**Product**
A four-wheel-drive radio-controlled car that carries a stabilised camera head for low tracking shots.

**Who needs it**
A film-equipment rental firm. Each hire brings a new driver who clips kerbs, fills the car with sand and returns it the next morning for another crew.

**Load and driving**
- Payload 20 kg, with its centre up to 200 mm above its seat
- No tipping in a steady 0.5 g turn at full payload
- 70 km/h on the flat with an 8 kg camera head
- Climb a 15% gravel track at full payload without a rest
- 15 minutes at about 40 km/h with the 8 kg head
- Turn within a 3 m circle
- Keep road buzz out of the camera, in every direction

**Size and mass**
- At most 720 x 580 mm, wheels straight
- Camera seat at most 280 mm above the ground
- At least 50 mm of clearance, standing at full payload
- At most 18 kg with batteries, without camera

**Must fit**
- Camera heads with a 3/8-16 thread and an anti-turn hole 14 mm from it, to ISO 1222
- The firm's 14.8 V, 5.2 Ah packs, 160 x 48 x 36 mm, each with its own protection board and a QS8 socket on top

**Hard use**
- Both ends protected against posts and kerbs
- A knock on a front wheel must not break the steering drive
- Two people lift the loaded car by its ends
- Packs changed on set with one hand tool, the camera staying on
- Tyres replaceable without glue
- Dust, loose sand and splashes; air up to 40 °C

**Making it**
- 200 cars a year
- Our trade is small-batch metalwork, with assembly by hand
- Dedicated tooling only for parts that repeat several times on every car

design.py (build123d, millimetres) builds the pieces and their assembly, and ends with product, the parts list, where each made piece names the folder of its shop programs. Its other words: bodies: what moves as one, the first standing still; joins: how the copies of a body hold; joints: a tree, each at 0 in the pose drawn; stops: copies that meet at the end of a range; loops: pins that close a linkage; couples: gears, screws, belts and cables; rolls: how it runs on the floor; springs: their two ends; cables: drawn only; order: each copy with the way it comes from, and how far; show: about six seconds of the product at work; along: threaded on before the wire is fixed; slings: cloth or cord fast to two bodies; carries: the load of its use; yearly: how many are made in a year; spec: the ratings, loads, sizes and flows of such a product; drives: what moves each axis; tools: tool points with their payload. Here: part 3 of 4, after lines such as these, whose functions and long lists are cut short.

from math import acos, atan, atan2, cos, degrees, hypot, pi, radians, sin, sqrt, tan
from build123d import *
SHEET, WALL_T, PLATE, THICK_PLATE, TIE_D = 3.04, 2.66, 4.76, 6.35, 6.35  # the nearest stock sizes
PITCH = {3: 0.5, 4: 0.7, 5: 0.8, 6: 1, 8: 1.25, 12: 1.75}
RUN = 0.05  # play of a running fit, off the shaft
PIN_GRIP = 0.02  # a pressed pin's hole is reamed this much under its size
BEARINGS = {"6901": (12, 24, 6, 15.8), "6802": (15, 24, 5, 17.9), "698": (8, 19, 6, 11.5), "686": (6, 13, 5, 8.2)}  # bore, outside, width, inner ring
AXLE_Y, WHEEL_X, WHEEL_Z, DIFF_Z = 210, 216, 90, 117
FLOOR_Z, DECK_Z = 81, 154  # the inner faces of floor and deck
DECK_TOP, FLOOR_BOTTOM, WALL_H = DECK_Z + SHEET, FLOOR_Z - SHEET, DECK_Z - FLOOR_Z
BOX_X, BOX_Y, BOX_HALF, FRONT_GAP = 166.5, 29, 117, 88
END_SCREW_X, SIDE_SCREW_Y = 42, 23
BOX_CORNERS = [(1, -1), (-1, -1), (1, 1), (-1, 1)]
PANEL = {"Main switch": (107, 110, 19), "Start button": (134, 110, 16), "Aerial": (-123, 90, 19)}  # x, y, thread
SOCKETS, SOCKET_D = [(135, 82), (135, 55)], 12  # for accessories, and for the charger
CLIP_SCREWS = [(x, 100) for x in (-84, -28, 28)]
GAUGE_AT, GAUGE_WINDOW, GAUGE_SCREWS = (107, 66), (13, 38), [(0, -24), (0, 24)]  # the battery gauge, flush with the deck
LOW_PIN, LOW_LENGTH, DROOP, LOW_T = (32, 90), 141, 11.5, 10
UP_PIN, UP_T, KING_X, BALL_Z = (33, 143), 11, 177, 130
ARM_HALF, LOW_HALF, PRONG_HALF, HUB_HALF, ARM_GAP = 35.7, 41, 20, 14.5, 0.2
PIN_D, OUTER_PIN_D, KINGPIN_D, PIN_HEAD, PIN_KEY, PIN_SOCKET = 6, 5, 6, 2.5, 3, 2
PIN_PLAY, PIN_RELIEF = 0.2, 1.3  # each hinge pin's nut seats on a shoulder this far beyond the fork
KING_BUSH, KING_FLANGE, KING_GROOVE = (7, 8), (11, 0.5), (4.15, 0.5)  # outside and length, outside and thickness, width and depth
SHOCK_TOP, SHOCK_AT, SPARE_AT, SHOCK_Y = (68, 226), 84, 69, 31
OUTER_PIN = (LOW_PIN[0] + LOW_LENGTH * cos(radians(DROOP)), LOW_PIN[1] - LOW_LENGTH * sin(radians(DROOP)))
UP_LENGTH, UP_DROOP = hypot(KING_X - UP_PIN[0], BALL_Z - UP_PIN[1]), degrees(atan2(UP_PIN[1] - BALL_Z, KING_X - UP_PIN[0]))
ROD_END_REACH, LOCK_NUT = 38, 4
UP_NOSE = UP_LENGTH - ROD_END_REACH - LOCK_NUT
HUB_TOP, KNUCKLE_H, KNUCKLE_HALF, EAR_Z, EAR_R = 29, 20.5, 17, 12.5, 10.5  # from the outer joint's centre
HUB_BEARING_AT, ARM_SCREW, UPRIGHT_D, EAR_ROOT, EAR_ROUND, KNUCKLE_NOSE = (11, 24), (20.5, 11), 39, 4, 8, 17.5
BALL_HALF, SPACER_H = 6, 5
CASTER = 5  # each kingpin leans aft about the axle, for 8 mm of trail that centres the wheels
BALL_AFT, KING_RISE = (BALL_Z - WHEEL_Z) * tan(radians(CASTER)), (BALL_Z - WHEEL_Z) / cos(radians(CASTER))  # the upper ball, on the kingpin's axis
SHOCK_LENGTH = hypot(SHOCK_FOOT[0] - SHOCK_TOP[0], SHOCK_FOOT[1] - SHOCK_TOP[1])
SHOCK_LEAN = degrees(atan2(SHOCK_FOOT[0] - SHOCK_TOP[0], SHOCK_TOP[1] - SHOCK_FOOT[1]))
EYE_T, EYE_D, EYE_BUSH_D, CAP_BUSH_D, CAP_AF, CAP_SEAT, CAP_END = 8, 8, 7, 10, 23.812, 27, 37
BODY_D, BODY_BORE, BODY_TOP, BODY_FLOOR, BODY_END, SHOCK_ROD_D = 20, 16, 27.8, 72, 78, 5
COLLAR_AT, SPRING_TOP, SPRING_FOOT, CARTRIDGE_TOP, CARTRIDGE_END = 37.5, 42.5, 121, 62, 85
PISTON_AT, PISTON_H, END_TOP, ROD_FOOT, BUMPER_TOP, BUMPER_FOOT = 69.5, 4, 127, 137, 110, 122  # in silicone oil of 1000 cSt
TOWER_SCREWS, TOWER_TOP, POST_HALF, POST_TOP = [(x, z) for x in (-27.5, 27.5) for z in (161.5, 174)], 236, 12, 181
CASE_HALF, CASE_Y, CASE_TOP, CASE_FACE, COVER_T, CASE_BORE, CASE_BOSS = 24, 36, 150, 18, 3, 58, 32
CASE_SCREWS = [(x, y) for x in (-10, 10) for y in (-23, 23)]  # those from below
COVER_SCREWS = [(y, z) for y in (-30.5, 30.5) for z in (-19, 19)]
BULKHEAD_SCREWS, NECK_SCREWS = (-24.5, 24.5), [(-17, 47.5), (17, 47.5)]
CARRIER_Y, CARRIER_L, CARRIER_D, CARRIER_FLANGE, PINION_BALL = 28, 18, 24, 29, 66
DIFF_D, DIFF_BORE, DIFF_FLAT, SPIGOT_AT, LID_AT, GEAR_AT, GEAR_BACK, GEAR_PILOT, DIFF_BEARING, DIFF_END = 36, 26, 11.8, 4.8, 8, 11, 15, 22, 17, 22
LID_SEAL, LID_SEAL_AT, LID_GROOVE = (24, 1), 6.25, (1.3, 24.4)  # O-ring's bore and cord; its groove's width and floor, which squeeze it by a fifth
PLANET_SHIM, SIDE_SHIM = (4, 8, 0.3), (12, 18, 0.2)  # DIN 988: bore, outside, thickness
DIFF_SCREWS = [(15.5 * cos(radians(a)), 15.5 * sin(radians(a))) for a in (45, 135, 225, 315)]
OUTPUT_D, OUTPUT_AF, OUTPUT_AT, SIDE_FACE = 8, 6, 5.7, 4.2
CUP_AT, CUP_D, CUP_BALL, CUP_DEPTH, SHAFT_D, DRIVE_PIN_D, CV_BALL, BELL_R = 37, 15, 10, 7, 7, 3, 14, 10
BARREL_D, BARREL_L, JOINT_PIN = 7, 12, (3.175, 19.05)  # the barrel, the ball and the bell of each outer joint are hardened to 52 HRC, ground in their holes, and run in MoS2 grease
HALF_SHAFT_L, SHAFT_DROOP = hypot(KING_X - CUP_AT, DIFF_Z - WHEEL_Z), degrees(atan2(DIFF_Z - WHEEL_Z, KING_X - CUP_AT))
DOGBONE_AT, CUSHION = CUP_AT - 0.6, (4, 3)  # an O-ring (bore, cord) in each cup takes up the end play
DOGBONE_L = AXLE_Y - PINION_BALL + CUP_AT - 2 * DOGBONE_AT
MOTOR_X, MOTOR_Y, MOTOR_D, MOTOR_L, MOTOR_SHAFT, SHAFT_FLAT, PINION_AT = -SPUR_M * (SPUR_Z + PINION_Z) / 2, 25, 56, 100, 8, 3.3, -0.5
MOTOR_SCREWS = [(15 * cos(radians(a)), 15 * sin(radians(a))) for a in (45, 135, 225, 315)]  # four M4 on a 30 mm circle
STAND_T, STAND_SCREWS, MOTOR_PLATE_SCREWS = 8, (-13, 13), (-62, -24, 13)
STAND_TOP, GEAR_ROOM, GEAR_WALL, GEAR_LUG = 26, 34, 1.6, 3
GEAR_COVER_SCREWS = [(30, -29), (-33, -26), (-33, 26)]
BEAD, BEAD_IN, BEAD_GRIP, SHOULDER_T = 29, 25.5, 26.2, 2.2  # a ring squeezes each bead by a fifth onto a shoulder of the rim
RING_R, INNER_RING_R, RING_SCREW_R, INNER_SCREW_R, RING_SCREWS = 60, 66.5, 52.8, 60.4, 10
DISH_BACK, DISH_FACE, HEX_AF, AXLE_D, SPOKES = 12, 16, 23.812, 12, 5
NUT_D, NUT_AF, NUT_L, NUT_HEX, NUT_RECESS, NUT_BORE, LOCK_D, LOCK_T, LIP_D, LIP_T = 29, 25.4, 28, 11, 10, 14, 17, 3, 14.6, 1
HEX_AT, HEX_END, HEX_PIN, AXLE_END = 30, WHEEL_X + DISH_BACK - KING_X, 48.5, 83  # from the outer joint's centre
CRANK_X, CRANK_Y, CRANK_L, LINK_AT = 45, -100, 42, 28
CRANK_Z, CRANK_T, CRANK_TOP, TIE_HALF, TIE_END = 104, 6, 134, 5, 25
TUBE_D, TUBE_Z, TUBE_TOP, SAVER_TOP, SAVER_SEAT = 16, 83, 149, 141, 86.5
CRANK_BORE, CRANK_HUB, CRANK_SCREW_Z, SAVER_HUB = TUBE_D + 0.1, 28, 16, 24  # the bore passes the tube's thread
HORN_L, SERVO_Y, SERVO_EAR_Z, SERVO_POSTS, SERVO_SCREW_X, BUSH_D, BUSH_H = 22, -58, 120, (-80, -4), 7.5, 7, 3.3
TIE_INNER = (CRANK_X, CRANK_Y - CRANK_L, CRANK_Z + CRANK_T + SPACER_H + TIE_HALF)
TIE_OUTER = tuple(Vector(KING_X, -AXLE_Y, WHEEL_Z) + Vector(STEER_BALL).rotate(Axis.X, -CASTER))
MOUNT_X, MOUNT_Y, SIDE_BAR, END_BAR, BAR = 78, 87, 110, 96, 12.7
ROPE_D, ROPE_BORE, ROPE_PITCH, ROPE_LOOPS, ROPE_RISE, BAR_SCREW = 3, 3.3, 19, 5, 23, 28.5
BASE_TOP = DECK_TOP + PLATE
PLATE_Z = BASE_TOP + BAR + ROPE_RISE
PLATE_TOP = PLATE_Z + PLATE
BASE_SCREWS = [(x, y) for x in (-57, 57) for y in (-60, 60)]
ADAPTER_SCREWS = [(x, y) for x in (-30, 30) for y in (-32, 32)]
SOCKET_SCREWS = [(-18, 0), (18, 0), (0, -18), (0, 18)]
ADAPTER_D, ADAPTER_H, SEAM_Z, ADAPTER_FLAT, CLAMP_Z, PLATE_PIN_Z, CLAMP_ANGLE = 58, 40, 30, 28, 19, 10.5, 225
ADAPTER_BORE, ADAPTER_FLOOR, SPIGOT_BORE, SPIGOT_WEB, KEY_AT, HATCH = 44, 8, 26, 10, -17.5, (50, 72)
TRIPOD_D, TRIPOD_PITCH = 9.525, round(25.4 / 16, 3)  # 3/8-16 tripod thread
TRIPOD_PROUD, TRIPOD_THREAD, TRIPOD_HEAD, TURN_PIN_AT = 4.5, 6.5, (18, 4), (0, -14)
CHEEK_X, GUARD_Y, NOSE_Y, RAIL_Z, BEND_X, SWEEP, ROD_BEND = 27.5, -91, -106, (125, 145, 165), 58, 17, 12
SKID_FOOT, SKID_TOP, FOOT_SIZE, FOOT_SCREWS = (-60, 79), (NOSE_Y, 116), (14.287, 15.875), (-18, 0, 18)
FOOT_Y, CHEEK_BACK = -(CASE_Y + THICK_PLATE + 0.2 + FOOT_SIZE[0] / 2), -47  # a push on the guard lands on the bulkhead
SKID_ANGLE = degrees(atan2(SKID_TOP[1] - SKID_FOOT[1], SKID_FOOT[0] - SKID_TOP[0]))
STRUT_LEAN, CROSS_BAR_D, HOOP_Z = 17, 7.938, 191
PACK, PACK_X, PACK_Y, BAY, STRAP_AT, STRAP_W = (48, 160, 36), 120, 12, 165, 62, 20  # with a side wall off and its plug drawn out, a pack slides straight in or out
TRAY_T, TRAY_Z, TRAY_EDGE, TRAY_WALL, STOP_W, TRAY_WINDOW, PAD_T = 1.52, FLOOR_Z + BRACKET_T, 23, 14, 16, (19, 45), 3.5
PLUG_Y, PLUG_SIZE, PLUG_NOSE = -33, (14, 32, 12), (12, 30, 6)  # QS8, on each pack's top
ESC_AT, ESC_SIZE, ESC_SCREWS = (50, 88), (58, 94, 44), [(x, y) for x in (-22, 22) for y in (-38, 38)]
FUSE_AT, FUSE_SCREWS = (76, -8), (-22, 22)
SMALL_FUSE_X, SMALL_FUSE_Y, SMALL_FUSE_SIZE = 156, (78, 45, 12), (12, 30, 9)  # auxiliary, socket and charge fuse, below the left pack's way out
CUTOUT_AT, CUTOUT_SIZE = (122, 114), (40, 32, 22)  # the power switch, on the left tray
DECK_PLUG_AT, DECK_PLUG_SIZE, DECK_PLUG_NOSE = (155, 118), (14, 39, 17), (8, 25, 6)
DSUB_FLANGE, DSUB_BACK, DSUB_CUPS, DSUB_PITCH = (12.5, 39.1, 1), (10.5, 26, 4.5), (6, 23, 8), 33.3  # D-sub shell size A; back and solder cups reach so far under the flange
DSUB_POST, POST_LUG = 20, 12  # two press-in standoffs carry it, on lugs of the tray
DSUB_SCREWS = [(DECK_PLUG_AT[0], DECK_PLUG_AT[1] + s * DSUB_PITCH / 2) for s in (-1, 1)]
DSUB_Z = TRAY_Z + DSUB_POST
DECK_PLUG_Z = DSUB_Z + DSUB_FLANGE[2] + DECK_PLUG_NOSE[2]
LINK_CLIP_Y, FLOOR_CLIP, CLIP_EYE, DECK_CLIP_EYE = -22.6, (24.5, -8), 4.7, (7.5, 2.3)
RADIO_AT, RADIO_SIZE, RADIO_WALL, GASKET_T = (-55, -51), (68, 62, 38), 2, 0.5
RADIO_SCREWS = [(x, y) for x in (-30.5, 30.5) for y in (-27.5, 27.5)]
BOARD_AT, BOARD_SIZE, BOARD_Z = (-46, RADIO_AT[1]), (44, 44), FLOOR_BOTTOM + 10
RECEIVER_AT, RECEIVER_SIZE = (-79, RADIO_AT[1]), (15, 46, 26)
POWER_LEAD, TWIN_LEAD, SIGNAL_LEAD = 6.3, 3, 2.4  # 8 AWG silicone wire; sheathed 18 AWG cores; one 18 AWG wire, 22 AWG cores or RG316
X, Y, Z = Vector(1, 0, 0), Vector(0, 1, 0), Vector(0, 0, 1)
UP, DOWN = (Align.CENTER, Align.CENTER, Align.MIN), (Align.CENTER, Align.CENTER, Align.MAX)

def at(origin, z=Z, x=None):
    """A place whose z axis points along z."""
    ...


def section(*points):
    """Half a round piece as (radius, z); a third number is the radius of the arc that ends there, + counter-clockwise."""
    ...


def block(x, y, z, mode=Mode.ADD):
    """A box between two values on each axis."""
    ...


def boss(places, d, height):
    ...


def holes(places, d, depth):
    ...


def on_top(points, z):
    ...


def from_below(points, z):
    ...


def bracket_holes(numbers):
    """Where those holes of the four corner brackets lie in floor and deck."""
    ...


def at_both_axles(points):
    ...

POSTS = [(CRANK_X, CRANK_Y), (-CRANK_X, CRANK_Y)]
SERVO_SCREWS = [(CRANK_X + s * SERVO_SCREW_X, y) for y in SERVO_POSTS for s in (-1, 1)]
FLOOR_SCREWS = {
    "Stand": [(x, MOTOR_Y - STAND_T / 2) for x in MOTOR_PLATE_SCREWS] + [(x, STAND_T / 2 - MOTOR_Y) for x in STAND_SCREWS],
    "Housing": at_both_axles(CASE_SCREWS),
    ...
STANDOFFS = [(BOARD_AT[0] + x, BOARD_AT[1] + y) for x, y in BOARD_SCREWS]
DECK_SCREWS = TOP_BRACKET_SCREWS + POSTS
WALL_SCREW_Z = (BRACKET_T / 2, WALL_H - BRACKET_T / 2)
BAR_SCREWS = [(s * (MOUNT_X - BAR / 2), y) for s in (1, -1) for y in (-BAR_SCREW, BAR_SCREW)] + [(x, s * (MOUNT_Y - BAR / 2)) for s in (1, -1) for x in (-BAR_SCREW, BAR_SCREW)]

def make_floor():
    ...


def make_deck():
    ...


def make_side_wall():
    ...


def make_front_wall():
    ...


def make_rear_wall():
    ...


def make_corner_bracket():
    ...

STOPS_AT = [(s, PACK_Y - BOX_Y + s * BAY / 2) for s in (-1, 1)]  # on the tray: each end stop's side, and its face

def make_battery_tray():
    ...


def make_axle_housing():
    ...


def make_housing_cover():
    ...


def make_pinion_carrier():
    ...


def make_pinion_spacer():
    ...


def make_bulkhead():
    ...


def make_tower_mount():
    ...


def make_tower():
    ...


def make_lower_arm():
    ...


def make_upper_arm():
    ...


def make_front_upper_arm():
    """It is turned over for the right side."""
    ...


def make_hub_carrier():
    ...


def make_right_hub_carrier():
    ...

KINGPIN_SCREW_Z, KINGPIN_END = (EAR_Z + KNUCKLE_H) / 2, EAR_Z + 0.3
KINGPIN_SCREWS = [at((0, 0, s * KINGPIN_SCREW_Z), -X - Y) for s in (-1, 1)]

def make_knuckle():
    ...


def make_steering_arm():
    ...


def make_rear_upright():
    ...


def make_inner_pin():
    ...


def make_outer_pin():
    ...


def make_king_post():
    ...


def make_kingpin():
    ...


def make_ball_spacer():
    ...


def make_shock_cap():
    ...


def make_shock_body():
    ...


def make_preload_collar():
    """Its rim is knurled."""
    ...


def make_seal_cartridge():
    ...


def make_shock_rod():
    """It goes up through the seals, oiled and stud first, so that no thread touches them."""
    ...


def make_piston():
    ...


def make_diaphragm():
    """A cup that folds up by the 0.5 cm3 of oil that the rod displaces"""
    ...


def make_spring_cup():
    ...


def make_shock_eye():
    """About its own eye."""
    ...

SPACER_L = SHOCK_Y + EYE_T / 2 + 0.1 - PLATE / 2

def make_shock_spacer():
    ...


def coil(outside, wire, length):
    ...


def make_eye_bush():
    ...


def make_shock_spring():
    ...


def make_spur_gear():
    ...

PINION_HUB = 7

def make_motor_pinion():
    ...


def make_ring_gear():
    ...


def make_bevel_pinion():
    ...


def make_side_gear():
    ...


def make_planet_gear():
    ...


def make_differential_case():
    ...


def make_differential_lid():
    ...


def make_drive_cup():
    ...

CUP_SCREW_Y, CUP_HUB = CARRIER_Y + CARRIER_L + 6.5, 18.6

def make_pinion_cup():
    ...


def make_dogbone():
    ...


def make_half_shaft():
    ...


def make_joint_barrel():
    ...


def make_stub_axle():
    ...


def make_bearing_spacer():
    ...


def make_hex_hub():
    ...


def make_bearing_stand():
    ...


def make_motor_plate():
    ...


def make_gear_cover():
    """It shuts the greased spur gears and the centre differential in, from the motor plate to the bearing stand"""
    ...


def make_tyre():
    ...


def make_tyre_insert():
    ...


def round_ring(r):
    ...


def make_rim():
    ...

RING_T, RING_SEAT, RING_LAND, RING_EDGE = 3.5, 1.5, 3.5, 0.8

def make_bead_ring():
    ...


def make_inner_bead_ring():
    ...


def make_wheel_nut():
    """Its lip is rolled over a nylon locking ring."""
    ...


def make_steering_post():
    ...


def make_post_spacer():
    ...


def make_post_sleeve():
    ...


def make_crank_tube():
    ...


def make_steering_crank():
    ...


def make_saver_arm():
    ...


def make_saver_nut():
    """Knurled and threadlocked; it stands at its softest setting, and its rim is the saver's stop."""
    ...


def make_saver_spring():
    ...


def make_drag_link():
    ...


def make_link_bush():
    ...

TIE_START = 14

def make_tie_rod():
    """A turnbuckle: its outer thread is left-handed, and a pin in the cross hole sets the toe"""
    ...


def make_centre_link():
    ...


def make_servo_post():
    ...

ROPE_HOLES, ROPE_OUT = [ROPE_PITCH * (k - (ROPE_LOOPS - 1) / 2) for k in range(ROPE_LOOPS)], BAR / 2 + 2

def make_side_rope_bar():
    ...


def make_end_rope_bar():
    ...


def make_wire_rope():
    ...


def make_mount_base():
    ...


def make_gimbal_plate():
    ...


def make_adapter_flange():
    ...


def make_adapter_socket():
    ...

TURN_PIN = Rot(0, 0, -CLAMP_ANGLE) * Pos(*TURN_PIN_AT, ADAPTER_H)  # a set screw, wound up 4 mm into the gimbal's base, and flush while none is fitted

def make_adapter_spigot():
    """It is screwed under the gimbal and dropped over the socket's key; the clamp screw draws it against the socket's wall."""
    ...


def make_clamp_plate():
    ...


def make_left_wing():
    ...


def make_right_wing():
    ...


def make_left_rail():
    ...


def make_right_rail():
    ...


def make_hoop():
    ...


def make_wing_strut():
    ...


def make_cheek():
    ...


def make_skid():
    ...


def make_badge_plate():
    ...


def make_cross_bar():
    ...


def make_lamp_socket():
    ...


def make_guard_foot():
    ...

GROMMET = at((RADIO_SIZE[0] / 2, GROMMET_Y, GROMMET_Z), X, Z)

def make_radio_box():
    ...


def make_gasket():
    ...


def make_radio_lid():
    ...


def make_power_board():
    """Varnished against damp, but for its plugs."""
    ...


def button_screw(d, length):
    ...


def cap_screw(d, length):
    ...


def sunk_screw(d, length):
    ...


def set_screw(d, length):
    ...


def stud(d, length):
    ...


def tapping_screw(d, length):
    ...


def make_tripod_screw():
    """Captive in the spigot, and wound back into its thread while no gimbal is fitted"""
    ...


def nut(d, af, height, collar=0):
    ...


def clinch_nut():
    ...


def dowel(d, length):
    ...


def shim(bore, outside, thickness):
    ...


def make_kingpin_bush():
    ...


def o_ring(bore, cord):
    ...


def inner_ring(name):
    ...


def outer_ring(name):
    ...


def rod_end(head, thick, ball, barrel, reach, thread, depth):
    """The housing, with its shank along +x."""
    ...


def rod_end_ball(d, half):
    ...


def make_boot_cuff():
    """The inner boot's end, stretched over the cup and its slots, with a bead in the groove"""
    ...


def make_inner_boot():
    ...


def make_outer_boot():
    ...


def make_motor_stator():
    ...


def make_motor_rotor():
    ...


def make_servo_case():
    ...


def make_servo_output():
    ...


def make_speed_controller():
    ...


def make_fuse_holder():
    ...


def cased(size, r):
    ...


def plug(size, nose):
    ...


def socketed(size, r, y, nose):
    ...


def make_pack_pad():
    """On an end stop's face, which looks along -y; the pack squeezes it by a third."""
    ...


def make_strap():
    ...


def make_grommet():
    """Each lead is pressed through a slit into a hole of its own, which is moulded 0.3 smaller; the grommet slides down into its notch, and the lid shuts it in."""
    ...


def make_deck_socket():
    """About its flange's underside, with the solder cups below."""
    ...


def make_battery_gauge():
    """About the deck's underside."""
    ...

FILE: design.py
def make_deck_clip():
    """It hangs under its screw; the lead runs along x."""
    y, r = DECK_CLIP_EYE
    with BuildPart() as part:
        block((-4.5, 4.5), (-4.5, y), (-1, 0))
        boss([at((-4.5, y, -r), X)], 2 * r, 9)
        holes([at((4.5, y, -r), X)], SIGNAL_LEAD, 9)
        holes([Pos()], 4.3, 1)
    return part.part


def make_cable_clip():
    """The leads run along x."""
    with BuildPart() as part:
        Box(10, 11, 2 * CLIP_EYE, align=UP)
        block((-5, 5), (-4.5, 4.5), (1, 2 * CLIP_EYE - 1), Mode.SUBTRACT)
    return part.part


def panel_part(thread, depth, head):
    """A part that is dropped through the deck and held by a nut; head lists (radius, z) above the deck."""
    with BuildPart() as part:
        revolve(section((0, -depth), (thread / 2, -depth), (thread / 2, 0), *head))
    return part.part


def make_capped_socket():
    """Its rubber cap has a tab to lift it by, and a strap that ties it to the flange."""
    with BuildPart() as part:
        add(panel_part(SOCKET_D, 12, [(7.5, 0), (7.5, 2), (6, 2.5), (6, 4.5), (0, 5)]))
        block((-2.5, 2.5), (0, 9), (3.3, 4.3))
        with BuildSketch(Plane.YZ):
            with Locations((-9, 2.3)):
                SlotOverall(9, 4.4)
                SlotOverall(7, 2.4, mode=Mode.SUBTRACT)
        extrude(amount=2, both=True)
    return part.part


def make_main_switch():
    with BuildPart() as part:
        add(panel_part(PANEL["Main switch"][2], 22, [(11, 0), (11, 2.5), (8, 4), (8, 6), (0, 6)]))
        block((-2, 2), (-7, 7), (6, 10))
    return part.part


# ================================================================ Places
ENDS = [Pos(0, -AXLE_Y, 0), Pos(0, AXLE_Y, 0) * Rot(0, 0, 180)]  # front, rear; -y points away from the car
CORNER_NAMES = ["front left", "front right", "rear left", "rear right"]
CORNERS = [Pos(0, y, 0) * Rot(0, 0, turn) for y in (-AXLE_Y, AXLE_Y) for turn in (0, 180)]
OUTWARD = [-1, 1, 1, -1]  # each corner's y that points away from the car
LOWER = [c * Pos(LOW_PIN[0], 0, LOW_PIN[1]) * Rot(0, DROOP, 0) for c in CORNERS]
UPPER = [c * Pos(UP_PIN[0], 0, UP_PIN[1]) * Rot(0, UP_DROOP, 0) for c in CORNERS]
HUBS = [c * Pos(KING_X, 0, WHEEL_Z) for c in CORNERS]
KINGS = [hub * Rot(-side * CASTER, 0, 0) for hub, side in zip(HUBS, (1, -1))]  # z along each kingpin
KNUCKLES = [KINGS[0], KINGS[1] * Rot(180, 0, 0)]
UPPER_BALLS = [king * Pos(0, 0, KING_RISE) for king in KINGS] + [hub * Pos(0, 0, BALL_Z - WHEEL_Z) for hub in HUBS[2:]]
CAMBER_RODS = [arm * Pos(0, y, 0) for arm, y in zip(UPPER, (BALL_AFT, -BALL_AFT, 0, 0))]
AXLES = [h * at((0, 0, 0), X, Y) for h in HUBS]
WHEELS = [a * Pos(0, 0, WHEEL_X - KING_X) for a in AXLES]
HALF_SHAFTS = [c * Pos(CUP_AT, 0, DIFF_Z) * Rot(0, SHAFT_DROOP, 0) * at((0, 0, 0), X, Y) for c in CORNERS]
SHOCKS = [c * Pos(SHOCK_TOP[0], s * SHOCK_Y, SHOCK_TOP[1]) * Rot(0, -SHOCK_LEAN, 0) for c in CORNERS for s in (-1, 1)]
SHOCK_BOLTS = [c * at((SHOCK_TOP[0], 0, SHOCK_TOP[1]), s * Y) for c, s in zip(CORNERS, OUTWARD)]
INNER_PINS = [c * at((x, 0, z), s * Y) for c, s in zip(CORNERS, OUTWARD) for x, z in (LOW_PIN, UP_PIN)]
OUTER_PINS = [c * at((OUTER_PIN[0], 0, OUTER_PIN[1]), s * Y) for c, s in zip(CORNERS, OUTWARD)]
HOUSINGS = [e * Pos(0, 0, DIFF_Z) for e in ENDS]
DIFFS = [h * at((0, 0, 0), X, Y) for h in HOUSINGS] + [at((0, 0, DIFF_Z), Y, -X)]  # front, rear, centre
OUTPUTS = [c * at((0, 0, DIFF_Z), X, Y) for c in CORNERS] + [at((0, 0, DIFF_Z), s * Y, X) for s in (-1, 1)]
PLANETS = [d * at((0, 0, 0), way, Z) for d in DIFFS for way in (X, Y, -X, -Y)]
PINIONS = [h * at((0, 0, 0), Y, X) for h in HOUSINGS]
DOGBONES = [o * Pos(0, 0, DOGBONE_AT) for o in OUTPUTS[4:]]

CUSHION_AT = DOGBONE_AT - CUP_AT + CUP_DEPTH - 0.45 * CUSHION[1]  # beyond each ball's centre
MOTOR, MOTOR_PINION = at((MOTOR_X, MOTOR_Y, DIFF_Z), -Y, -X), at((MOTOR_X, PINION_AT, DIFF_Z), Y, X)
HUB_BEARINGS = [a * Pos(0, 0, z) for a in AXLES for z in HUB_BEARING_AT]
DIFF_BEARINGS = [o * Pos(0, 0, DIFF_BEARING) for o in OUTPUTS]
PINION_BEARINGS = [p * Pos(0, 0, z) for p in PINIONS for z in (CARRIER_Y, CARRIER_Y + CARRIER_L - BEARINGS["698"][2])]
CRANK_BEARINGS = [Pos(x, y, z) for x, y in POSTS for z in (TUBE_Z, TUBE_TOP - BEARINGS["686"][2])]
CRANKS = [at((x, y, CRANK_Z), Z, -Y) for x, y in POSTS]
SERVO = Pos(CRANK_X, SERVO_Y, SERVO_EAR_Z)
BUSHES = [Pos(CRANK_X + HORN_L, y, SAVER_TOP) for y in (CRANK_Y, SERVO_Y)]
TIE_BALLS = [Vector(s * p[0], p[1], p[2]) for s in (1, -1) for p in (TIE_INNER, TIE_OUTER)] + [Vector(x, y - LINK_AT, CRANK_Z - SPACER_H - TIE_HALF) for x, y in POSTS]
TIE_SEATS = [at(p, up) for p, up in zip(TIE_BALLS, [Z, Z.rotate(Axis.X, -CASTER)] * 2 + [-Z, -Z])]  # the centre link hangs under the cranks
TIE_WAYS = [(TIE_BALLS[k ^ 1] - p).normalized() for k, p in enumerate(TIE_BALLS)]
TIE_ENDS = [at(p, Z - u * u.Z, u) for p, u in zip(TIE_BALLS, TIE_WAYS)]
RIGHT_HAND, LEFT_HAND = (0, 2, 4, 5), (1, 3)  # the threads of those ends
RIGHT_HAND_ENDS, LEFT_HAND_ENDS = ([TIE_ENDS[k] for k in hand] for hand in (RIGHT_HAND, LEFT_HAND))
BRACKETS = [at((sx * (BOX_X - WALL_T), BOX_Y + sy * (BOX_HALF - WALL_T), FLOOR_Z + z), sx * sy * Z, -sx * X) for z in WALL_SCREW_Z for sx, sy in BOX_CORNERS]
TRAYS = [Pos(s * PACK_X, BOX_Y, TRAY_Z) * Rot(0, 0, 90 - 90 * s) for s in (1, -1)]
BAYS = [tray * Pos(0, PACK_Y - BOX_Y, 0) for tray in TRAYS]
PACKS = [Pos(bay.position + Z * TRAY_T) for bay in BAYS]
GEAR_COVER, RADIO = at((0, DIFF_BEARING, DIFF_Z), -Y, X), Pos(*RADIO_AT, FLOOR_Z)
RADIO_LID = RADIO * Pos(0, 0, RADIO_SIZE[2] + 0.8 * GASKET_T)
ROPES = [at(way * (reach - BAR / 2) + Z * (BASE_TOP + BAR / 2), Z, way) for way, reach in ((X, MOUNT_X), (-X, MOUNT_X), (Y, MOUNT_Y), (-Y, MOUNT_Y))]
ROPE_BARS = [rope * place for rope in ROPES for place in (Pos(), Pos(0, 0, ROPE_RISE) * Rot(180, 0, 0))]
ADAPTER = Pos(0, 0, PLATE_TOP + PLATE) * Rot(0, 0, CLAMP_ANGLE)
CLAMP = ADAPTER * at((ADAPTER_FLAT, 0, CLAMP_Z), X, Y)
PANEL_PARTS = {name: Pos(x, y, DECK_TOP) for name, (x, y, _) in PANEL.items()}

if __name__ == "__main__":
    def each(part, places):
        return [place * part for place in places]

    def shifted(places, *heights):
        return [place * Pos(0, 0, z) for place in places for z in heights]

    def within(places, *spots):
        return [place * spot for place in places for spot in spots]

    m4_sunk, m4_button, m4_ball_screw, m5_lock_nut = sunk_screw(4, 12), button_screw(4, 12), button_screw(4, 20), nut(5, 8, 4.7, 6.2)
    m4_short, flip, span = button_screw(4, 10), Rot(180, 0, 0), CASE_Y + THICK_PLATE
    tie_nut, tie_end, tie_ball, small_fuse = nut(6, 10, 3), rod_end(14, 6, 9, 10, TIE_END, 6, 13), rod_end_ball(9, TIE_HALF), cased(SMALL_FUSE_SIZE, 1)
    small_fuses, socket = on_top([(SMALL_FUSE_X, y) for y in SMALL_FUSE_Y], FLOOR_Z), make_capped_socket()
    assembly = Compound(children=[
        Pos(0, 0, FLOOR_BOTTOM) * make_floor(),  # Floor-1
        Pos(0, 0, DECK_Z) * make_deck(),  # Deck-1
        *each(make_side_wall(), [at((s * (BOX_X - WALL_T), BOX_Y, FLOOR_Z), s * X, s * Y) for s in (1, -1)]),  # Side wall
        *each(make_front_wall(), [at((s * (BOX_X - WALL_T), BOX_Y - BOX_HALF + WALL_T, FLOOR_Z + WALL_H / 2), -Y, -s * X) for s in (1, -1)]),  # Front wall
        at((0, BOX_Y + BOX_HALF - WALL_T, FLOOR_Z), Y, -X) * make_rear_wall(),  # Rear wall-1
        *each(make_corner_bracket(), BRACKETS),  # Corner bracket
        *each(m4_sunk, within(BRACKETS, at((END_SCREW_X, -WALL_T, 0), -Y), at((-WALL_T, SIDE_SCREW_Y, 0), -X))),  # Wall screw
        *each(m4_sunk, from_below([p for group in FLOOR_SCREWS.values() for p in group], FLOOR_BOTTOM)),  # Floor screw
        *each(m4_button, on_top(DECK_SCREWS, DECK_TOP)),  # Deck screw
        *each(m4_sunk, on_top(at_both_axles(NECK_SCREWS), DECK_TOP)),  # Neck screw
        *each(make_axle_housing(), HOUSINGS),  # Axle housing
        *each(make_housing_cover(), HOUSINGS),  # Housing cover
        *each(m4_button, within(HOUSINGS, *[at((CASE_FACE + COVER_T, y, z), X) for y, z in COVER_SCREWS])),  # Cover screw
        *each(make_bulkhead(), within(HOUSINGS, *[at((0, s * CASE_Y, 0), s * Y, -s * X) for s in (-1, 1)])),  # Bulkhead
        *each(sunk_screw(5, 16), within(HOUSINGS, *[at((0, s * span, z), s * Y) for s in (-1, 1) for z in BULKHEAD_SCREWS])),  # Bulkhead screw
        *each(make_tower_mount(), shifted(ENDS, CASE_TOP)),  # Tower mount
        *each(m4_sunk, within(ENDS, *on_top(CASE_SCREWS, DECK_Z))),  # Mount screw
        *each(make_tower(), within(ENDS, at((0, PLATE / 2, 0), -Y, X))),  # Tower
        *each(sunk_screw(4, 20), within(ENDS, *[at((x, -POST_HALF, z), -Y) for x, z in TOWER_SCREWS])),  # Tower screw
        *each(make_lower_arm(), LOWER),  # Lower arm
        *each(make_front_upper_arm(), [UPPER[0], UPPER[1] * flip]),  # Front upper arm
        *each(make_upper_arm(), UPPER[2:]),  # Upper arm
        *each(make_inner_pin(), shifted(INNER_PINS, span)),  # Inner pin
        *each(m5_lock_nut, within(INNER_PINS, Pos(0, 0, -span - PIN_PLAY) * flip)),  # Inner pin nut
        *each(make_outer_pin(), within(OUTER_PINS, Pos(0, 0, -PRONG_HALF) * flip)),  # Outer pin
        *each(nut(4, 7, 3.2, 5), shifted(OUTER_PINS, PRONG_HALF + PIN_PLAY)),  # Outer pin nut
        *each(stud(8, 35), within(CAMBER_RODS, at((UP_NOSE + 20, 0, 0), X))),  # Camber stud
        *each(nut(8, 13, LOCK_NUT), within(CAMBER_RODS, at((UP_NOSE, 0, 0), X, Y))),  # Camber nut
        *each(rod_end(19, 9, 12, 15, ROD_END_REACH, 8, 20), within(CAMBER_RODS, Pos(UP_LENGTH, 0, 0) * Rot(0, 0, 180))),  # Upper rod end
        *each(rod_end_ball(12, BALL_HALF), UPPER_BALLS),  # Upper ball
        *each(m4_ball_screw, shifted(UPPER_BALLS[:2], BALL_HALF)),  # Front ball screw
        *each(button_screw(4, 25), shifted(UPPER_BALLS[2:], BALL_HALF)),  # Rear ball screw
        *each(make_ball_spacer(), shifted(TIE_SEATS, -TIE_HALF - SPACER_H) + shifted(HUBS[2:], HUB_TOP)),  # Ball spacer
        KINGS[0] * make_hub_carrier(),  # Hub carrier-1
        KINGS[1] * make_right_hub_carrier(),  # Right hub carrier-1
        *each(make_kingpin_bush(), shifted(within(KINGS, Pos(), flip), KNUCKLE_H + 0.1)),  # Kingpin bush
        *each(make_knuckle(), KNUCKLES),  # Knuckle
        *each(make_steering_arm(), KNUCKLES),  # Steering arm
        *each(m4_short, within(KNUCKLES, *[at((ARM_SCREW[0], KNUCKLE_HALF + 5, s * ARM_SCREW[1]), Y) for s in (-1, 1)])),  # Steering arm screw
        *each(make_king_post(), shifted(KINGS, HUB_TOP)),  # King post
        *each(make_kingpin(), shifted(KINGS, -KINGPIN_END)),  # Kingpin
        *each(set_screw(4, 8), shifted(within(KNUCKLES, *KINGPIN_SCREWS), 8 + (KINGPIN_D - RUN) / 2 - KING_GROOVE[1])),  # Kingpin screw
        *each(make_rear_upright(), HUBS[2:]),  # Rear upright
        *each(make_shock_cap(), SHOCKS),  # Shock cap
        *each(coil(CAP_BUSH_D + PIN_GRIP, (CAP_BUSH_D + PIN_GRIP - EYE_D) / 2, EYE_T), within(SHOCKS, at((0, -EYE_T / 2, 0), Y))),  # Cap bush
        *each(make_diaphragm(), shifted(SHOCKS, -CAP_SEAT - 0.9)),  # Diaphragm
        *each(make_shock_body(), SHOCKS),  # Shock body
        *each(make_preload_collar(), SHOCKS),  # Preload collar
        *each(o_ring(5, 1.5), shifted(SHOCKS, 2.6 - BODY_END, 1 - BODY_END)),  # Rod seal
        *each(make_seal_cartridge(), SHOCKS),  # Seal cartridge
        *each(make_shock_rod(), SHOCKS),  # Shock rod
        *each(make_piston(), SHOCKS),  # Piston
        *each(nut(3, 5.5, 2.4, 4), shifted(SHOCKS, PISTON_H - PISTON_AT)),  # Piston nut
        *each(coil(9, 2, BUMPER_FOOT - BUMPER_TOP), shifted(SHOCKS, -BUMPER_FOOT)),  # Bump stop
        *each(make_shock_spring(), shifted(SHOCKS, -SPRING_FOOT)),  # Shock spring
        *each(make_spring_cup(), SHOCKS),  # Spring cup
        *each(make_shock_eye(), shifted(SHOCKS, -SHOCK_LENGTH)),  # Shock eye
        *each(make_eye_bush(), within(SHOCKS, at((0, RUN / 2 - EYE_T / 2 - ARM_GAP, -SHOCK_LENGTH), Y))),  # Eye bush
        *each(button_screw(5, 25), within(LOWER, *[at((SHOCK_AT, s * LOW_HALF, 0), s * Y) for s in (-1, 1)])),  # Shock screw
        *each(make_shock_spacer(), within(CORNERS, *[at((SHOCK_TOP[0], s * PLATE / 2, SHOCK_TOP[1]), s * Y) for s in (-1, 1)])),  # Shock spacer
        *each(coil(10, 2.35, 1), shifted(SHOCK_BOLTS, PLATE / 2 + SPACER_L, -PLATE / 2 - SPACER_L - 1)),  # Shock washer
        *each(cap_screw(5, 80), shifted(SHOCK_BOLTS, PLATE / 2 + SPACER_L + 1)),  # Shock bolt
        *each(m5_lock_nut, within(SHOCK_BOLTS, flip * Pos(0, 0, PLATE / 2 + SPACER_L + 1))),  # Shock nut
        *each(make_differential_case(), DIFFS),  # Differential case
        *each(o_ring(*LID_SEAL), shifted(DIFFS, LID_SEAL_AT)),  # Lid seal
        *each(make_differential_lid(), DIFFS),  # Differential lid
        *each(make_ring_gear(), DIFFS[:2]),  # Ring gear
        DIFFS[2] * make_spur_gear(),  # Spur gear-1
        *each(sunk_screw(3, 16), within(DIFFS, *on_top(DIFF_SCREWS, GEAR_BACK))),  # Differential screw
        *each(make_planet_gear(), PLANETS),  # Planet gear
        *each(shim(*PLANET_SHIM), shifted(PLANETS, DIFF_FLAT - PLANET_SHIM[2])),  # Planet shim
        *each(dowel(4, 14), shifted(PLANETS, DIFF_D / 2 - 14)),  # Planet pin
        *each(make_side_gear(), OUTPUTS),  # Side gear
        *each(shim(*SIDE_SHIM), shifted(OUTPUTS, LID_AT - SIDE_SHIM[2])),  # Side shim
        *each(button_screw(4, 8), within(OUTPUTS, at((0, 0, SIDE_FACE), -Z))),  # Side gear screw
        *each(o_ring(8, 1.5), shifted(OUTPUTS, GEAR_AT + 1.1)),  # Output seal
        *each(make_drive_cup(), OUTPUTS),  # Drive cup
        *each(inner_ring("6802"), DIFF_BEARINGS),  # Differential bearing inner
        *each(outer_ring("6802"), DIFF_BEARINGS),  # Differential bearing outer
        *each(make_bevel_pinion(), PINIONS),  # Bevel pinion
        *each(make_pinion_carrier(), shifted(PINIONS, CARRIER_Y)),  # Pinion carrier
        *each(inner_ring("698"), PINION_BEARINGS),  # Pinion bearing inner
        *each(outer_ring("698"), PINION_BEARINGS),  # Pinion bearing outer
        *each(make_pinion_spacer(), shifted(PINIONS, CARRIER_Y + BEARINGS["698"][2])),  # Pinion spacer
        *each(make_pinion_cup(), PINIONS),  # Pinion cup
        *each(set_screw(5, 6), within(PINIONS, at((0, SHAFT_FLAT + 6, CUP_SCREW_Y), Y))),  # Cup screw
        *each(o_ring(*CUSHION), shifted(DOGBONES, -CUSHION_AT, DOGBONE_L + CUSHION_AT)),  # Cushion
        *each(make_dogbone(), DOGBONES),  # Dogbone
        *each(make_half_shaft(), HALF_SHAFTS),  # Half shaft
        *each(dowel(DRIVE_PIN_D, 14), within(HALF_SHAFTS, at((-7, 0, 0), X)) + within(DOGBONES, at((-7, 0, 0), X), at((-7, 0, DOGBONE_L), X))),  # Drive pin
        *each(make_inner_boot(), HALF_SHAFTS),  # Inner boot
        *each(make_boot_cuff(), OUTPUTS[:4]),  # Boot cuff
        *each(make_outer_boot(), within(HALF_SHAFTS, Pos(0, 0, HALF_SHAFT_L) * flip)),  # Outer boot
        *each(make_joint_barrel(), within(HUBS, at((0, 0, 0), Y, Z))),  # Joint barrel
        *each(dowel(*JOINT_PIN), shifted(HUBS, -JOINT_PIN[1] / 2)),  # Joint pin
        *each(make_stub_axle(), AXLES),  # Stub axle
        *each(inner_ring("6901"), HUB_BEARINGS),  # Hub bearing inner
        *each(outer_ring("6901"), HUB_BEARINGS),  # Hub bearing outer
        *each(make_bearing_spacer(), shifted(AXLES, HUB_BEARING_AT[0] + BEARINGS["6901"][2])),  # Bearing spacer
        *each(make_hex_hub(), AXLES),  # Hex hub
        *each(dowel(4, 20), within(AXLES, at((-10, 0, HEX_PIN), X))),  # Hex pin
        *each(make_rim(), WHEELS),  # Rim
        *each(make_tyre(), WHEELS),  # Tyre
        *each(make_tyre_insert(), WHEELS),  # Tyre insert
        *each(make_bead_ring(), shifted(WHEELS, BEAD)),  # Bead ring
        *each(make_inner_bead_ring(), within(WHEELS, flip * Pos(0, 0, BEAD))),  # Inner bead ring
        *each(tapping_screw(2.2, 6.5), within(WHEELS, *[side * Pos(0, 0, BEAD + RING_SEAT) * p for side, r in ((Pos(), RING_SCREW_R), (flip, INNER_SCREW_R)) for p in round_ring(r)])),  # Bead screw
        *each(make_wheel_nut(), shifted(WHEELS, DISH_FACE)),  # Wheel nut
        *each(coil(LOCK_D, (LOCK_D - AXLE_D) / 2, LOCK_T), shifted(WHEELS, DISH_FACE + NUT_L - LIP_T - LOCK_T)),  # Locking ring
        at((0, -DIFF_BEARING, DIFF_Z), -Y, X) * make_bearing_stand(),  # Bearing stand-1
        at((0, DIFF_BEARING, DIFF_Z), Y, -X) * make_motor_plate(),  # Motor plate-1
        MOTOR * make_motor_stator(),  # Motor stator-1
        MOTOR * make_motor_rotor(),  # Motor rotor-1
        *each(sunk_screw(4, 16), within([MOTOR], *on_top(MOTOR_SCREWS, STAND_T))),  # Motor screw
        MOTOR_PINION * make_motor_pinion(),  # Motor pinion-1
        MOTOR_PINION * at((0, SHAFT_FLAT + 5, PINION_HUB / 2), Y) * set_screw(4, 5),  # Pinion screw-1
        GEAR_COVER * make_gear_cover(),  # Gear cover-1
        *each(button_screw(3, 10), within([GEAR_COVER], *on_top(GEAR_COVER_SCREWS, GEAR_LUG))),  # Gear cover screw
        *each(make_steering_post(), on_top(POSTS, FLOOR_Z)),  # Steering post
        *each(make_post_spacer(), on_top(POSTS, TUBE_TOP)),  # Post spacer
        *each(make_post_sleeve(), on_top(POSTS, TUBE_Z + BEARINGS["686"][2])),  # Post sleeve
        *each(make_crank_tube(), on_top(POSTS, TUBE_Z)),  # Crank tube
        *each(inner_ring("686"), CRANK_BEARINGS),  # Crank bearing inner
        *each(outer_ring("686"), CRANK_BEARINGS),  # Crank bearing outer
        *each(make_steering_crank(), CRANKS),  # Steering crank
        CRANKS[1] * at((0, TUBE_D / 2 + 6, CRANK_SCREW_Z), Y) * set_screw(4, 6),  # Crank screw-1
        CRANKS[0] * Pos(0, 0, SAVER_TOP - CRANK_Z) * make_saver_arm(),  # Saver arm-1
        Pos(*POSTS[0], SAVER_SEAT) * make_saver_spring(),  # Saver spring-1
        Pos(*POSTS[0], TUBE_Z) * make_saver_nut(),  # Saver nut-1
        TIE_ENDS[4] * at((TIE_START, 0, 0), X) * make_centre_link(),  # Centre link-1
        at((CRANK_X + HORN_L, (CRANK_Y + SERVO_Y) / 2, SAVER_TOP + (BUSH_H - SHEET) / 2), Z, Y) * make_drag_link(),  # Drag link-1
        *each(make_link_bush(), BUSHES),  # Link bush
        *each(m4_short, shifted(BUSHES, BUSH_H + 1)),  # Link screw
        *each(make_tie_rod(), within(TIE_ENDS[:4:2], at((TIE_START, 0, 0), X))),  # Tie rod
        *each(tie_nut, within(RIGHT_HAND_ENDS, at((TIE_END, 0, 0), X, Y))),  # Tie rod nut
        *each(tie_nut, within(LEFT_HAND_ENDS, at((TIE_END, 0, 0), X, Y))),  # Left-hand nut
        *each(tie_end, RIGHT_HAND_ENDS),  # Tie rod end
        *each(tie_end, LEFT_HAND_ENDS),  # Left-hand rod end
        *each(tie_ball, [TIE_SEATS[k] for k in RIGHT_HAND]),  # Tie rod ball
        *each(tie_ball, [TIE_SEATS[k] for k in LEFT_HAND]),  # Left-hand ball
        *each(m4_ball_screw, shifted(TIE_SEATS, TIE_HALF)),  # Tie rod screw
        *each(make_servo_post(), [Pos(CRANK_X, y, FLOOR_Z) for y in SERVO_POSTS]),  # Servo post
        SERVO * make_servo_case(),  # Servo case-1
        SERVO * make_servo_output(),  # Servo output-1
        *each(m4_button, on_top(SERVO_SCREWS, SERVO_EAR_Z + 3)),  # Servo screw
        *each(make_battery_tray(), TRAYS),  # Battery tray
        *each(m4_short, on_top(bracket_holes((1, 2)), TRAY_Z + TRAY_T)),  # Tray screw
        *each(make_pack_pad(), within(TRAYS, *[Pos(0, y, 0) * Rot(0, 0, 90 - 90 * s) for s, y in STOPS_AT])),  # Pack pad
        *each(socketed(PACK, 3, PLUG_Y, PLUG_NOSE), PACKS),  # Battery
        *each(plug(PLUG_SIZE, PLUG_NOSE), within(PACKS, Pos(0, PLUG_Y, PACK[2]))),  # Pack plug
        *each(make_strap(), within(BAYS, Pos(0, -STRAP_AT, 0), Pos(0, STRAP_AT, 0))),  # Battery strap
        Pos(*ESC_AT, FLOOR_Z) * make_speed_controller(),  # Speed controller-1
        Pos(*FUSE_AT, FLOOR_Z) * make_fuse_holder(),  # Fuse-1
        small_fuses[0] * small_fuse,  # Auxiliary fuse-1
        small_fuses[1] * small_fuse,  # Socket fuse-1
        small_fuses[2] * small_fuse,  # Charge fuse-1
        Pos(*CUTOUT_AT, TRAY_Z + TRAY_T) * cased(CUTOUT_SIZE, 1.5),  # Power switch-1
        *each(coil(4.2, 0.6, DSUB_POST), on_top(DSUB_SCREWS, TRAY_Z)),  # Tray standoff
        Pos(*DECK_PLUG_AT, DSUB_Z) * make_deck_socket(),  # Deck socket-1
        *each(button_screw(3, 6), on_top(DSUB_SCREWS, DSUB_Z + DSUB_FLANGE[2])),  # Flange screw
        Pos(*DECK_PLUG_AT, DECK_PLUG_Z) * plug(DECK_PLUG_SIZE, DECK_PLUG_NOSE),  # Deck plug-1
        *each(make_cable_clip(), [Pos(0, LINK_CLIP_Y, DIFF_Z + STAND_TOP), at((*FLOOR_CLIP, FLOOR_Z), Z, Y)]),  # Cable clip
        *each(make_deck_clip(), on_top(CLIP_SCREWS, DECK_Z)),  # Deck clip
        *each(sunk_screw(4, 10), on_top(CLIP_SCREWS, DECK_TOP)),  # Clip screw
        *each(nut(4, 7, 3.2, 5), from_below(CLIP_SCREWS, DECK_Z - 1)),  # Clip nut
        RADIO * make_radio_box(),  # Radio box-1
        RADIO * Pos(0, 0, RADIO_SIZE[2] - 0.1 * GASKET_T) * make_gasket(),  # Gasket-1
        RADIO_LID * make_radio_lid(),  # Radio lid-1
        *each(tapping_screw(2.9, 9.5), within([RADIO_LID], *on_top(RADIO_SCREWS, RADIO_WALL))),  # Lid screw
        RADIO * GROMMET * make_grommet(),  # Grommet-1
        Pos(*RECEIVER_AT, FLOOR_Z + RADIO_WALL) * cased(RECEIVER_SIZE, 1.5),  # Receiver-1
        Pos(*BOARD_AT, BOARD_Z) * make_power_board(),  # Power board-1
        *each(coil(4.2, 0.6, 10), on_top(STANDOFFS, FLOOR_BOTTOM)),  # Standoff
        *each(button_screw(3, 6), on_top(STANDOFFS, BOARD_Z + 1.6)),  # Board screw
        PANEL_PARTS["Main switch"] * make_main_switch(),  # Main switch-1
        PANEL_PARTS["Start button"] * panel_part(16, 22, [(9, 0), (9, 1), (8, 2), (6, 2), (6, 1.5), (0, 1.5)]),  # Start button-1
        PANEL_PARTS["Aerial"] * panel_part(19, 12, [(13.5, 0), (13.5, 6), (15, 6), (15, 11), (13, 12), (12.5, 11.3), (0, 11.3)]),  # Aerial-1
        Pos(*SOCKETS[0], DECK_TOP) * socket,  # Socket-1
        Pos(*SOCKETS[1], DECK_TOP) * socket,  # Charge socket-1

        Pos(*GAUGE_AT, DECK_Z) * make_battery_gauge(),  # Battery gauge-1
        *each(button_screw(3, 8), within([Pos(*GAUGE_AT)], *on_top(GAUGE_SCREWS, DECK_TOP))),  # Gauge screw
        *each(nut(19, 22, 3), on_top([PANEL[name][:2] for name in ("Main switch", "Aerial")], DECK_Z - 3)),  # Switch nut
        Pos(*PANEL["Start button"][:2], DECK_Z - 3) * nut(16, 19, 3),  # Button nut-1
        *each(nut(SOCKET_D, 15, 3), on_top(SOCKETS, DECK_Z - 3)),  # Socket nut
        Pos(0, 0, DECK_TOP) * make_mount_base(),  # Mount base-1
        *each(m4_short, on_top(BASE_SCREWS, BASE_TOP)),  # Base screw
        *each(clinch_nut(), from_below(BASE_SCREWS, DECK_Z)),  # Deck nut
        *each(make_side_rope_bar(), ROPE_BARS[:4]),  # Side rope bar
        *each(make_end_rope_bar(), ROPE_BARS[4:]),  # End rope bar
        *each(make_wire_rope(), ROPES),  # Wire rope
        *each(set_screw(4, 4), within(ROPE_BARS, *from_below([(0, y) for y in ROPE_HOLES], -ROPE_D / 2 - 4))),  # Rope screw
        *each(m4_sunk, from_below(BAR_SCREWS, DECK_TOP) + on_top(BAR_SCREWS, PLATE_TOP)),  # Bar screw
        Pos(0, 0, PLATE_Z) * make_gimbal_plate(),  # Gimbal plate-1
        Pos(0, 0, PLATE_TOP) * make_adapter_flange(),  # Adapter flange-1
        ADAPTER * make_adapter_socket(),  # Adapter socket-1
        ADAPTER * Pos(KEY_AT, 0, 0.5) * dowel(4, 14),  # Key pin-1
        ADAPTER * make_adapter_spigot(),  # Adapter spigot-1
        ADAPTER * Pos(0, 0, ADAPTER_H - SPIGOT_WEB + TRIPOD_THREAD) * make_tripod_screw(),  # Tripod screw-1
        ADAPTER * TURN_PIN * set_screw(5, 10),  # Locating screw-1
        *each(m4_sunk, from_below(SOCKET_SCREWS, PLATE_TOP)),  # Socket screw
        *each(m4_short, on_top(ADAPTER_SCREWS, PLATE_TOP + PLATE)),  # Adapter screw
        CLAMP * make_clamp_plate(),  # Clamp plate-1
        CLAMP * Pos(0, PLATE_PIN_Z - CLAMP_Z, -4.5) * dowel(3, 8),  # Plate pin-1
        CLAMP * Pos(0, 0, SHEET) * button_screw(6, 20),  # Clamp screw-1
        *each(make_cheek(), within(ENDS, at((CHEEK_X, 0, 0), X, Y), at((-CHEEK_X - THICK_PLATE, 0, 0), X, Y))),  # Cheek
        *each(make_skid(), within(ENDS, Pos(0, *SKID_FOOT) * Rot(180 - SKID_ANGLE, 0, 0) * Pos(0, 0, -SHEET))),  # Skid
        *each(make_guard_foot(), within(ENDS, Pos(0, FOOT_Y, FLOOR_Z))),  # Guard foot
        *each(make_badge_plate(), within(ENDS, at((0, NOSE_Y + 2 + PLATE, RAIL_Z[1] - 1), -Y, X))),  # Badge plate
        *each(make_cross_bar(), within(ENDS, at((0, NOSE_Y + 6.5, RAIL_Z[0]), X), at((0, NOSE_Y + 9, RAIL_Z[2]), X))),  # Cross bar
        *each(make_lamp_socket(), within(ENDS, *[at((s * (CHEEK_X + 0.5), NOSE_Y, SKID_TOP[1] + 5), -Y) for s in (1, -1)])),  # Lamp socket
        *each(make_left_wing(), ENDS),  # Left wing
        *each(make_right_wing(), ENDS),  # Right wing
        *each(make_left_rail(), within(shifted(ENDS, RAIL_Z[1]), Pos(BEND_X, GUARD_Y) * Rot(0, 0, SWEEP))),  # Left rail
        *each(make_right_rail(), within(shifted(ENDS, RAIL_Z[1]), Rot(0, 180, 0) * Pos(BEND_X, GUARD_Y) * Rot(0, 0, SWEEP))),  # Right rail
        *each(make_wing_strut(), within(ENDS, *[Pos(s * (50 + z * tan(radians(STRUT_LEAN))), GUARD_Y, RAIL_Z[1] + z) * Rot(0, 0, 90 - 90 * s) * Rot(0, STRUT_LEAN, 0) for s in (1, -1) for z in (-10, 10)])),  # Wing strut
        *each(make_hoop(), within(ENDS, Pos(0, GUARD_Y, RAIL_Z[2]))),  # Hoop
    ])


# ================================================================ The product
SAND, TAN, ALU, TOUGH = "#cdbb88 paint", "#b89f72 rubber", "aluminium 6061-T6", "alloy steel 42CrMo4"
BLACK, BRIGHT, BARE = "blackened steel", "stainless steel", "aluminium"
STAINLESS, GEAR_STEEL = "stainless steel 303", "case-hardening steel 16MnCr5"


def made(material, finish, *names):
    return {name: {"folder": name.lower().replace(" ", "_"), "material": material, "finish": finish} for name in names}


def bought(finish, **standards):
    return {name.replace("_", " "): {"bought": standard, "finish": finish} for name, standard in standards.items()}


def unit(what, material, finish, grams, **more):
    return {"bought": what, "material": material, "finish": finish, "grams": grams, **more}


def thread(male, d, start, end, pitch=None):
    spot = lambda p: list(p) if isinstance(p, tuple) else [0, 0, p]
    return {"male": male, "d": d, "pitch": pitch or PITCH[d], "from": spot(start), "to": spot(end)}


def nth(i, *names, n=1):
    """The copies of those pieces in the i-th set, where a set has n of each."""
    return [f"{name}-{i * n + k + 1}" for name in names for k in range(n)]


def spot(place, *point):
    return [round(v, 3) for v in (place * Pos(*point)).position]


def way(place, direction):
    return [round(v, 5) for v in (place * Pos(direction)).position - place.position]


def put(copies, direction=None, travel=30, place=Pos()):
    return {"put": copies if isinstance(copies, list) else [copies], **({"from": way(place, direction), "travel": travel} if direction is not None else {})}


def put_along(copies, place, *moves):
    return {"put": copies if isinstance(copies, list) else [copies], "path": [way(place, move) for move in moves]}


def group(name, *steps):
    return {"group": name, "steps": list(steps)}


def hinge(name, on, moves, place, axis, **more):
    return {"name": name, "type": "hinge", "on": on, "moves": moves, "at": spot(place, 0, 0, 0), "axis": way(place, axis), **more}


def floor_screws(kind, i=0, n=None):
    first = sum(len(FLOOR_SCREWS[k]) for k in list(FLOOR_SCREWS)[:list(FLOOR_SCREWS).index(kind)])
    n = n or len(FLOOR_SCREWS[kind])
    return [f"Floor screw-{first + i * n + k + 1}" for k in range(n)]


def bearing(name, i):
    return nth(i, f"{name} bearing inner", f"{name} bearing outer")


def arm_angle(length):
    """How far the lower arm has risen when the shock has that length."""
    reach = hypot(SHOCK_TOP[0] - LOW_PIN[0], SHOCK_TOP[1] - LOW_PIN[1])
    between = lambda c: degrees(acos((reach ** 2 + SHOCK_AT ** 2 - c ** 2) / (2 * reach * SHOCK_AT)))
    return round(between(SHOCK_LENGTH) - between(length), 2)


def upper_angle(rise):
    """How far the upper arm has risen when the lower one has by that angle."""
    upright = hypot(KING_X - OUTER_PIN[0], BALL_Z - OUTER_PIN[1])
    pin = Vector(LOW_PIN) - Vector(UP_PIN) + Vector(LOW_LENGTH, 0).rotate(Axis.Z, rise - DROOP)
    return round(UP_DROOP + degrees(atan2(pin.Y, pin.X) + acos((UP_LENGTH ** 2 + pin.length ** 2 - upright ** 2) / (2 * UP_LENGTH * pin.length))), 2)


BUMP, EXTENSION, SERVO_SWING = BUMPER_TOP - CARTRIDGE_END, BODY_FLOOR - PISTON_AT, 43
ARM_RANGE = [arm_angle(SHOCK_LENGTH + EXTENSION), arm_angle(SHOCK_LENGTH - BUMP)]
AXLE_CORNERS = [(0, 1), (3, 2)]  # of each axle: the ring gear's side, then the other
DIFF_OUTPUTS, DIFF_NAMES = [*AXLE_CORNERS, (5, 4)], ["front differential", "rear differential", "centre differential"]

PIECES = {
    **made(ALU, SAND, "Floor", "Deck", "Side wall", "Front wall", "Rear wall", "Axle housing", "Housing cover", "Bulkhead", "Tower mount", "Tower", "Lower arm", "Upper arm", "Front upper arm",
           "Hub carrier", "Right hub carrier", "Knuckle", "Steering arm", "Rear upright", "Shock cap", "Preload collar", "Seal cartridge", "Spring cup", "Shock eye", "Shock spacer", "Wheel nut",
           "Steering crank", "Saver arm", "Saver nut", "Drag link", "Mount base", "Side rope bar", "End rope bar", "Gimbal plate",
           "Cheek", "Skid", "Guard foot", "Badge plate", "Cross bar", "Lamp socket", "Wing strut"),
    **made("aluminium 6061-T4", SAND, "Left wing", "Right wing", "Left rail", "Right rail", "Hoop"),
    **made(ALU, BARE, "Corner bracket", "Ball spacer", "Pinion carrier", "Pinion spacer", "Bearing spacer", "Hex hub", "Bearing stand", "Motor plate", "Post spacer", "Post sleeve", "Crank tube", "Servo post"),
    **made(ALU, "black anodised", "Shock body"),
    **made(ALU, "black paint", "Adapter flange", "Adapter socket", "Adapter spigot", "Clamp plate"),
    **made("aluminium 7075-T6", BARE, "Differential case", "Differential lid"),
    **made("aluminium 5052-H32", BARE, "Battery tray"),
    **made(STAINLESS, BRIGHT, "Outer pin", "Kingpin", "Shock rod", "Steering post"),
    **made(STAINLESS, SAND, "Tie rod", "Centre link"),
    **made(TOUGH, BLACK, "Inner pin", "King post", "Drive cup", "Pinion cup", "Dogbone", "Joint barrel", "Stub axle"),
    **made(TOUGH, SAND, "Half shaft"),
    **made(GEAR_STEEL, BLACK, "Spur gear", "Motor pinion"),
    **made("spring steel", SAND, "Shock spring", "Saver spring"),
    **made("phosphor bronze", "bronze", "Link bush", "Eye bush"),
    **made("acetal (POM)", "white plastic", "Piston"),
    **made("rubber NBR", "black rubber", "Diaphragm", "Gasket"),
    **made("rubber NR", TAN, "Tyre"),
    **made("PA6-GF30", "#b5a078 plastic", "Rim", "Bead ring", "Inner bead ring"),
    **made("ASA", "black plastic", "Gear cover", "Radio box", "Radio lid"),
    **made("FR4", "green", "Power board"),
    **bought(BLACK, Wall_screw="ISO10642 M4x12", Floor_screw="ISO10642 M4x12", Mount_screw="ISO10642 M4x12", Socket_screw="ISO10642 M4x12", Tower_screw="ISO10642 M4x20",
             Motor_screw="ISO10642 M4x16", Differential_screw="ISO10642 M3x16", Deck_screw="ISO7380 M4x12", Servo_screw="ISO7380 M4x12", Cover_screw="ISO7380 M4x12",
             Bulkhead_screw="ISO10642 M5x16", Front_ball_screw="ISO7380 M4x20", Rear_ball_screw="ISO7380 M4x25", Tie_rod_screw="ISO7380 M4x20", Steering_arm_screw="ISO7380 M4x10",
             Link_screw="ISO7380 M4x10", Tray_screw="ISO7380 M4x10", Kingpin_screw="ISO4026 M4x8", Side_gear_screw="ISO7380 M4x8", Base_screw="ISO7380 M4x10",
             Shock_screw="ISO7380 M5x25", Adapter_screw="ISO7380 M4x10", Board_screw="ISO7380 M3x6", Flange_screw="ISO7380 M3x6", Cup_screw="ISO4026 M5x6", Pinion_screw="ISO4026 M4x5",
             Crank_screw="ISO4026 M4x6", Neck_screw="ISO10642 M4x12", Clip_screw="ISO10642 M4x10", Gear_cover_screw="ISO7380 M3x10", Lid_screw="TAPPING 2.9x9.5", Clip_nut="ISO10511 M4",
             Outer_pin_nut="ISO10511 M4"),  # screws in metal threads, but for those of the side walls, go in with medium threadlocker, as do the shock rods in their eyes
    **bought(SAND, Bar_screw="ISO10642 M4x12", Gauge_screw="ISO7380 M3x8", Bead_screw="TAPPING 2.2x6.5"),
    **bought(BRIGHT, Shock_bolt="ISO4762 M5x80", Clamp_screw="ISO7380 M6x20", Locating_screw="ISO4026 M5x10", Rope_screw="ISO4026 M4x4", Shock_washer="ISO7089 M5", Shock_nut="ISO7040 M5", Inner_pin_nut="ISO7040 M5", Piston_nut="ISO10511 M3",
             Camber_stud="ROD M8x35", Camber_nut="ISO4035 M8", Tie_rod_nut="ISO4035 M6", Standoff="STANDOFF M3x10", Tray_standoff="STANDOFF M3x20", Deck_nut="CLINCH M4"),
    **{f"{name} pin": unit(f"hardened dowel pin ISO 8734 {d} x {length}", "steel", "steel", round(0.0062 * d * d * length, 1))
       for name, d, length in (("Planet", 4, 14), ("Drive", 3, 14), ("Hex", 4, 20), ("Key", 4, 14), ("Plate", 3, 8))},
    "Joint pin": unit("hardened dowel pin ASME B18.8.2 1/8 x 3/4 inch", "steel", "steel", 1.2),
    **bought("black rubber", Rod_seal="ORING 5x1.5", Output_seal="ORING 8x1.5", Lid_seal="ORING 24x1", Cushion="ORING 4x3"),
    **{f"{name} bearing {ring}": {"bought": f"BEARING {size}"} for name, size in (("Hub", "6901"), ("Differential", "6802"), ("Pinion", "698"), ("Crank", "686")) for ring in ("inner", "outer")},
    "Ring gear": unit("hardened bevel gear, module 1.25, 43 teeth", "steel", BLACK, 88),
    "Bevel pinion": unit("hardened bevel pinion shaft, module 1.25, 13 teeth", "steel", BLACK, 21),
    "Side gear": unit("hardened differential bevel gear, module 1, 20 teeth", "steel", BLACK, 8),
    "Planet gear": unit("hardened differential bevel gear, module 1, 10 teeth", "steel", BLACK, 2),
    "Planet shim": unit("hardened shim ring DIN 988 4 x 8 x 0.3", "steel", "steel", 0.1),
    "Side shim": unit("hardened shim ring DIN 988 12 x 18 x 0.2", "steel", "steel", 0.2),
    "Kingpin bush": unit("flanged polymer plain bearing 6 x 7 x 8", "plastic", "dark grey plastic", 0.2),
    "Cap bush": unit("polymer plain bearing 8 x 10 x 8", "plastic", "dark grey plastic", 0.3),
    "Locking ring": unit("nylon locking insert for an M12 nut, 17 x 3", "nylon", "black plastic", 0.4, threads=[thread(False, AXLE_D, 0, LOCK_T)]),
    "Tripod screw": unit("captive camera screw 3/8-16 with hexagon socket", "stainless steel", BRIGHT, 14, threads=[thread(True, TRIPOD_D, 0, -TRIPOD_THREAD, TRIPOD_PITCH)]),
    "Upper rod end": unit("rod end M8, 12 mm ball", "aluminium", SAND, 13, threads=[thread(False, 8, (ROD_END_REACH, 0, 0), (ROD_END_REACH - 20, 0, 0))]),
    "Upper ball": unit("rod end M8, 12 mm ball", "steel", BRIGHT, 6),
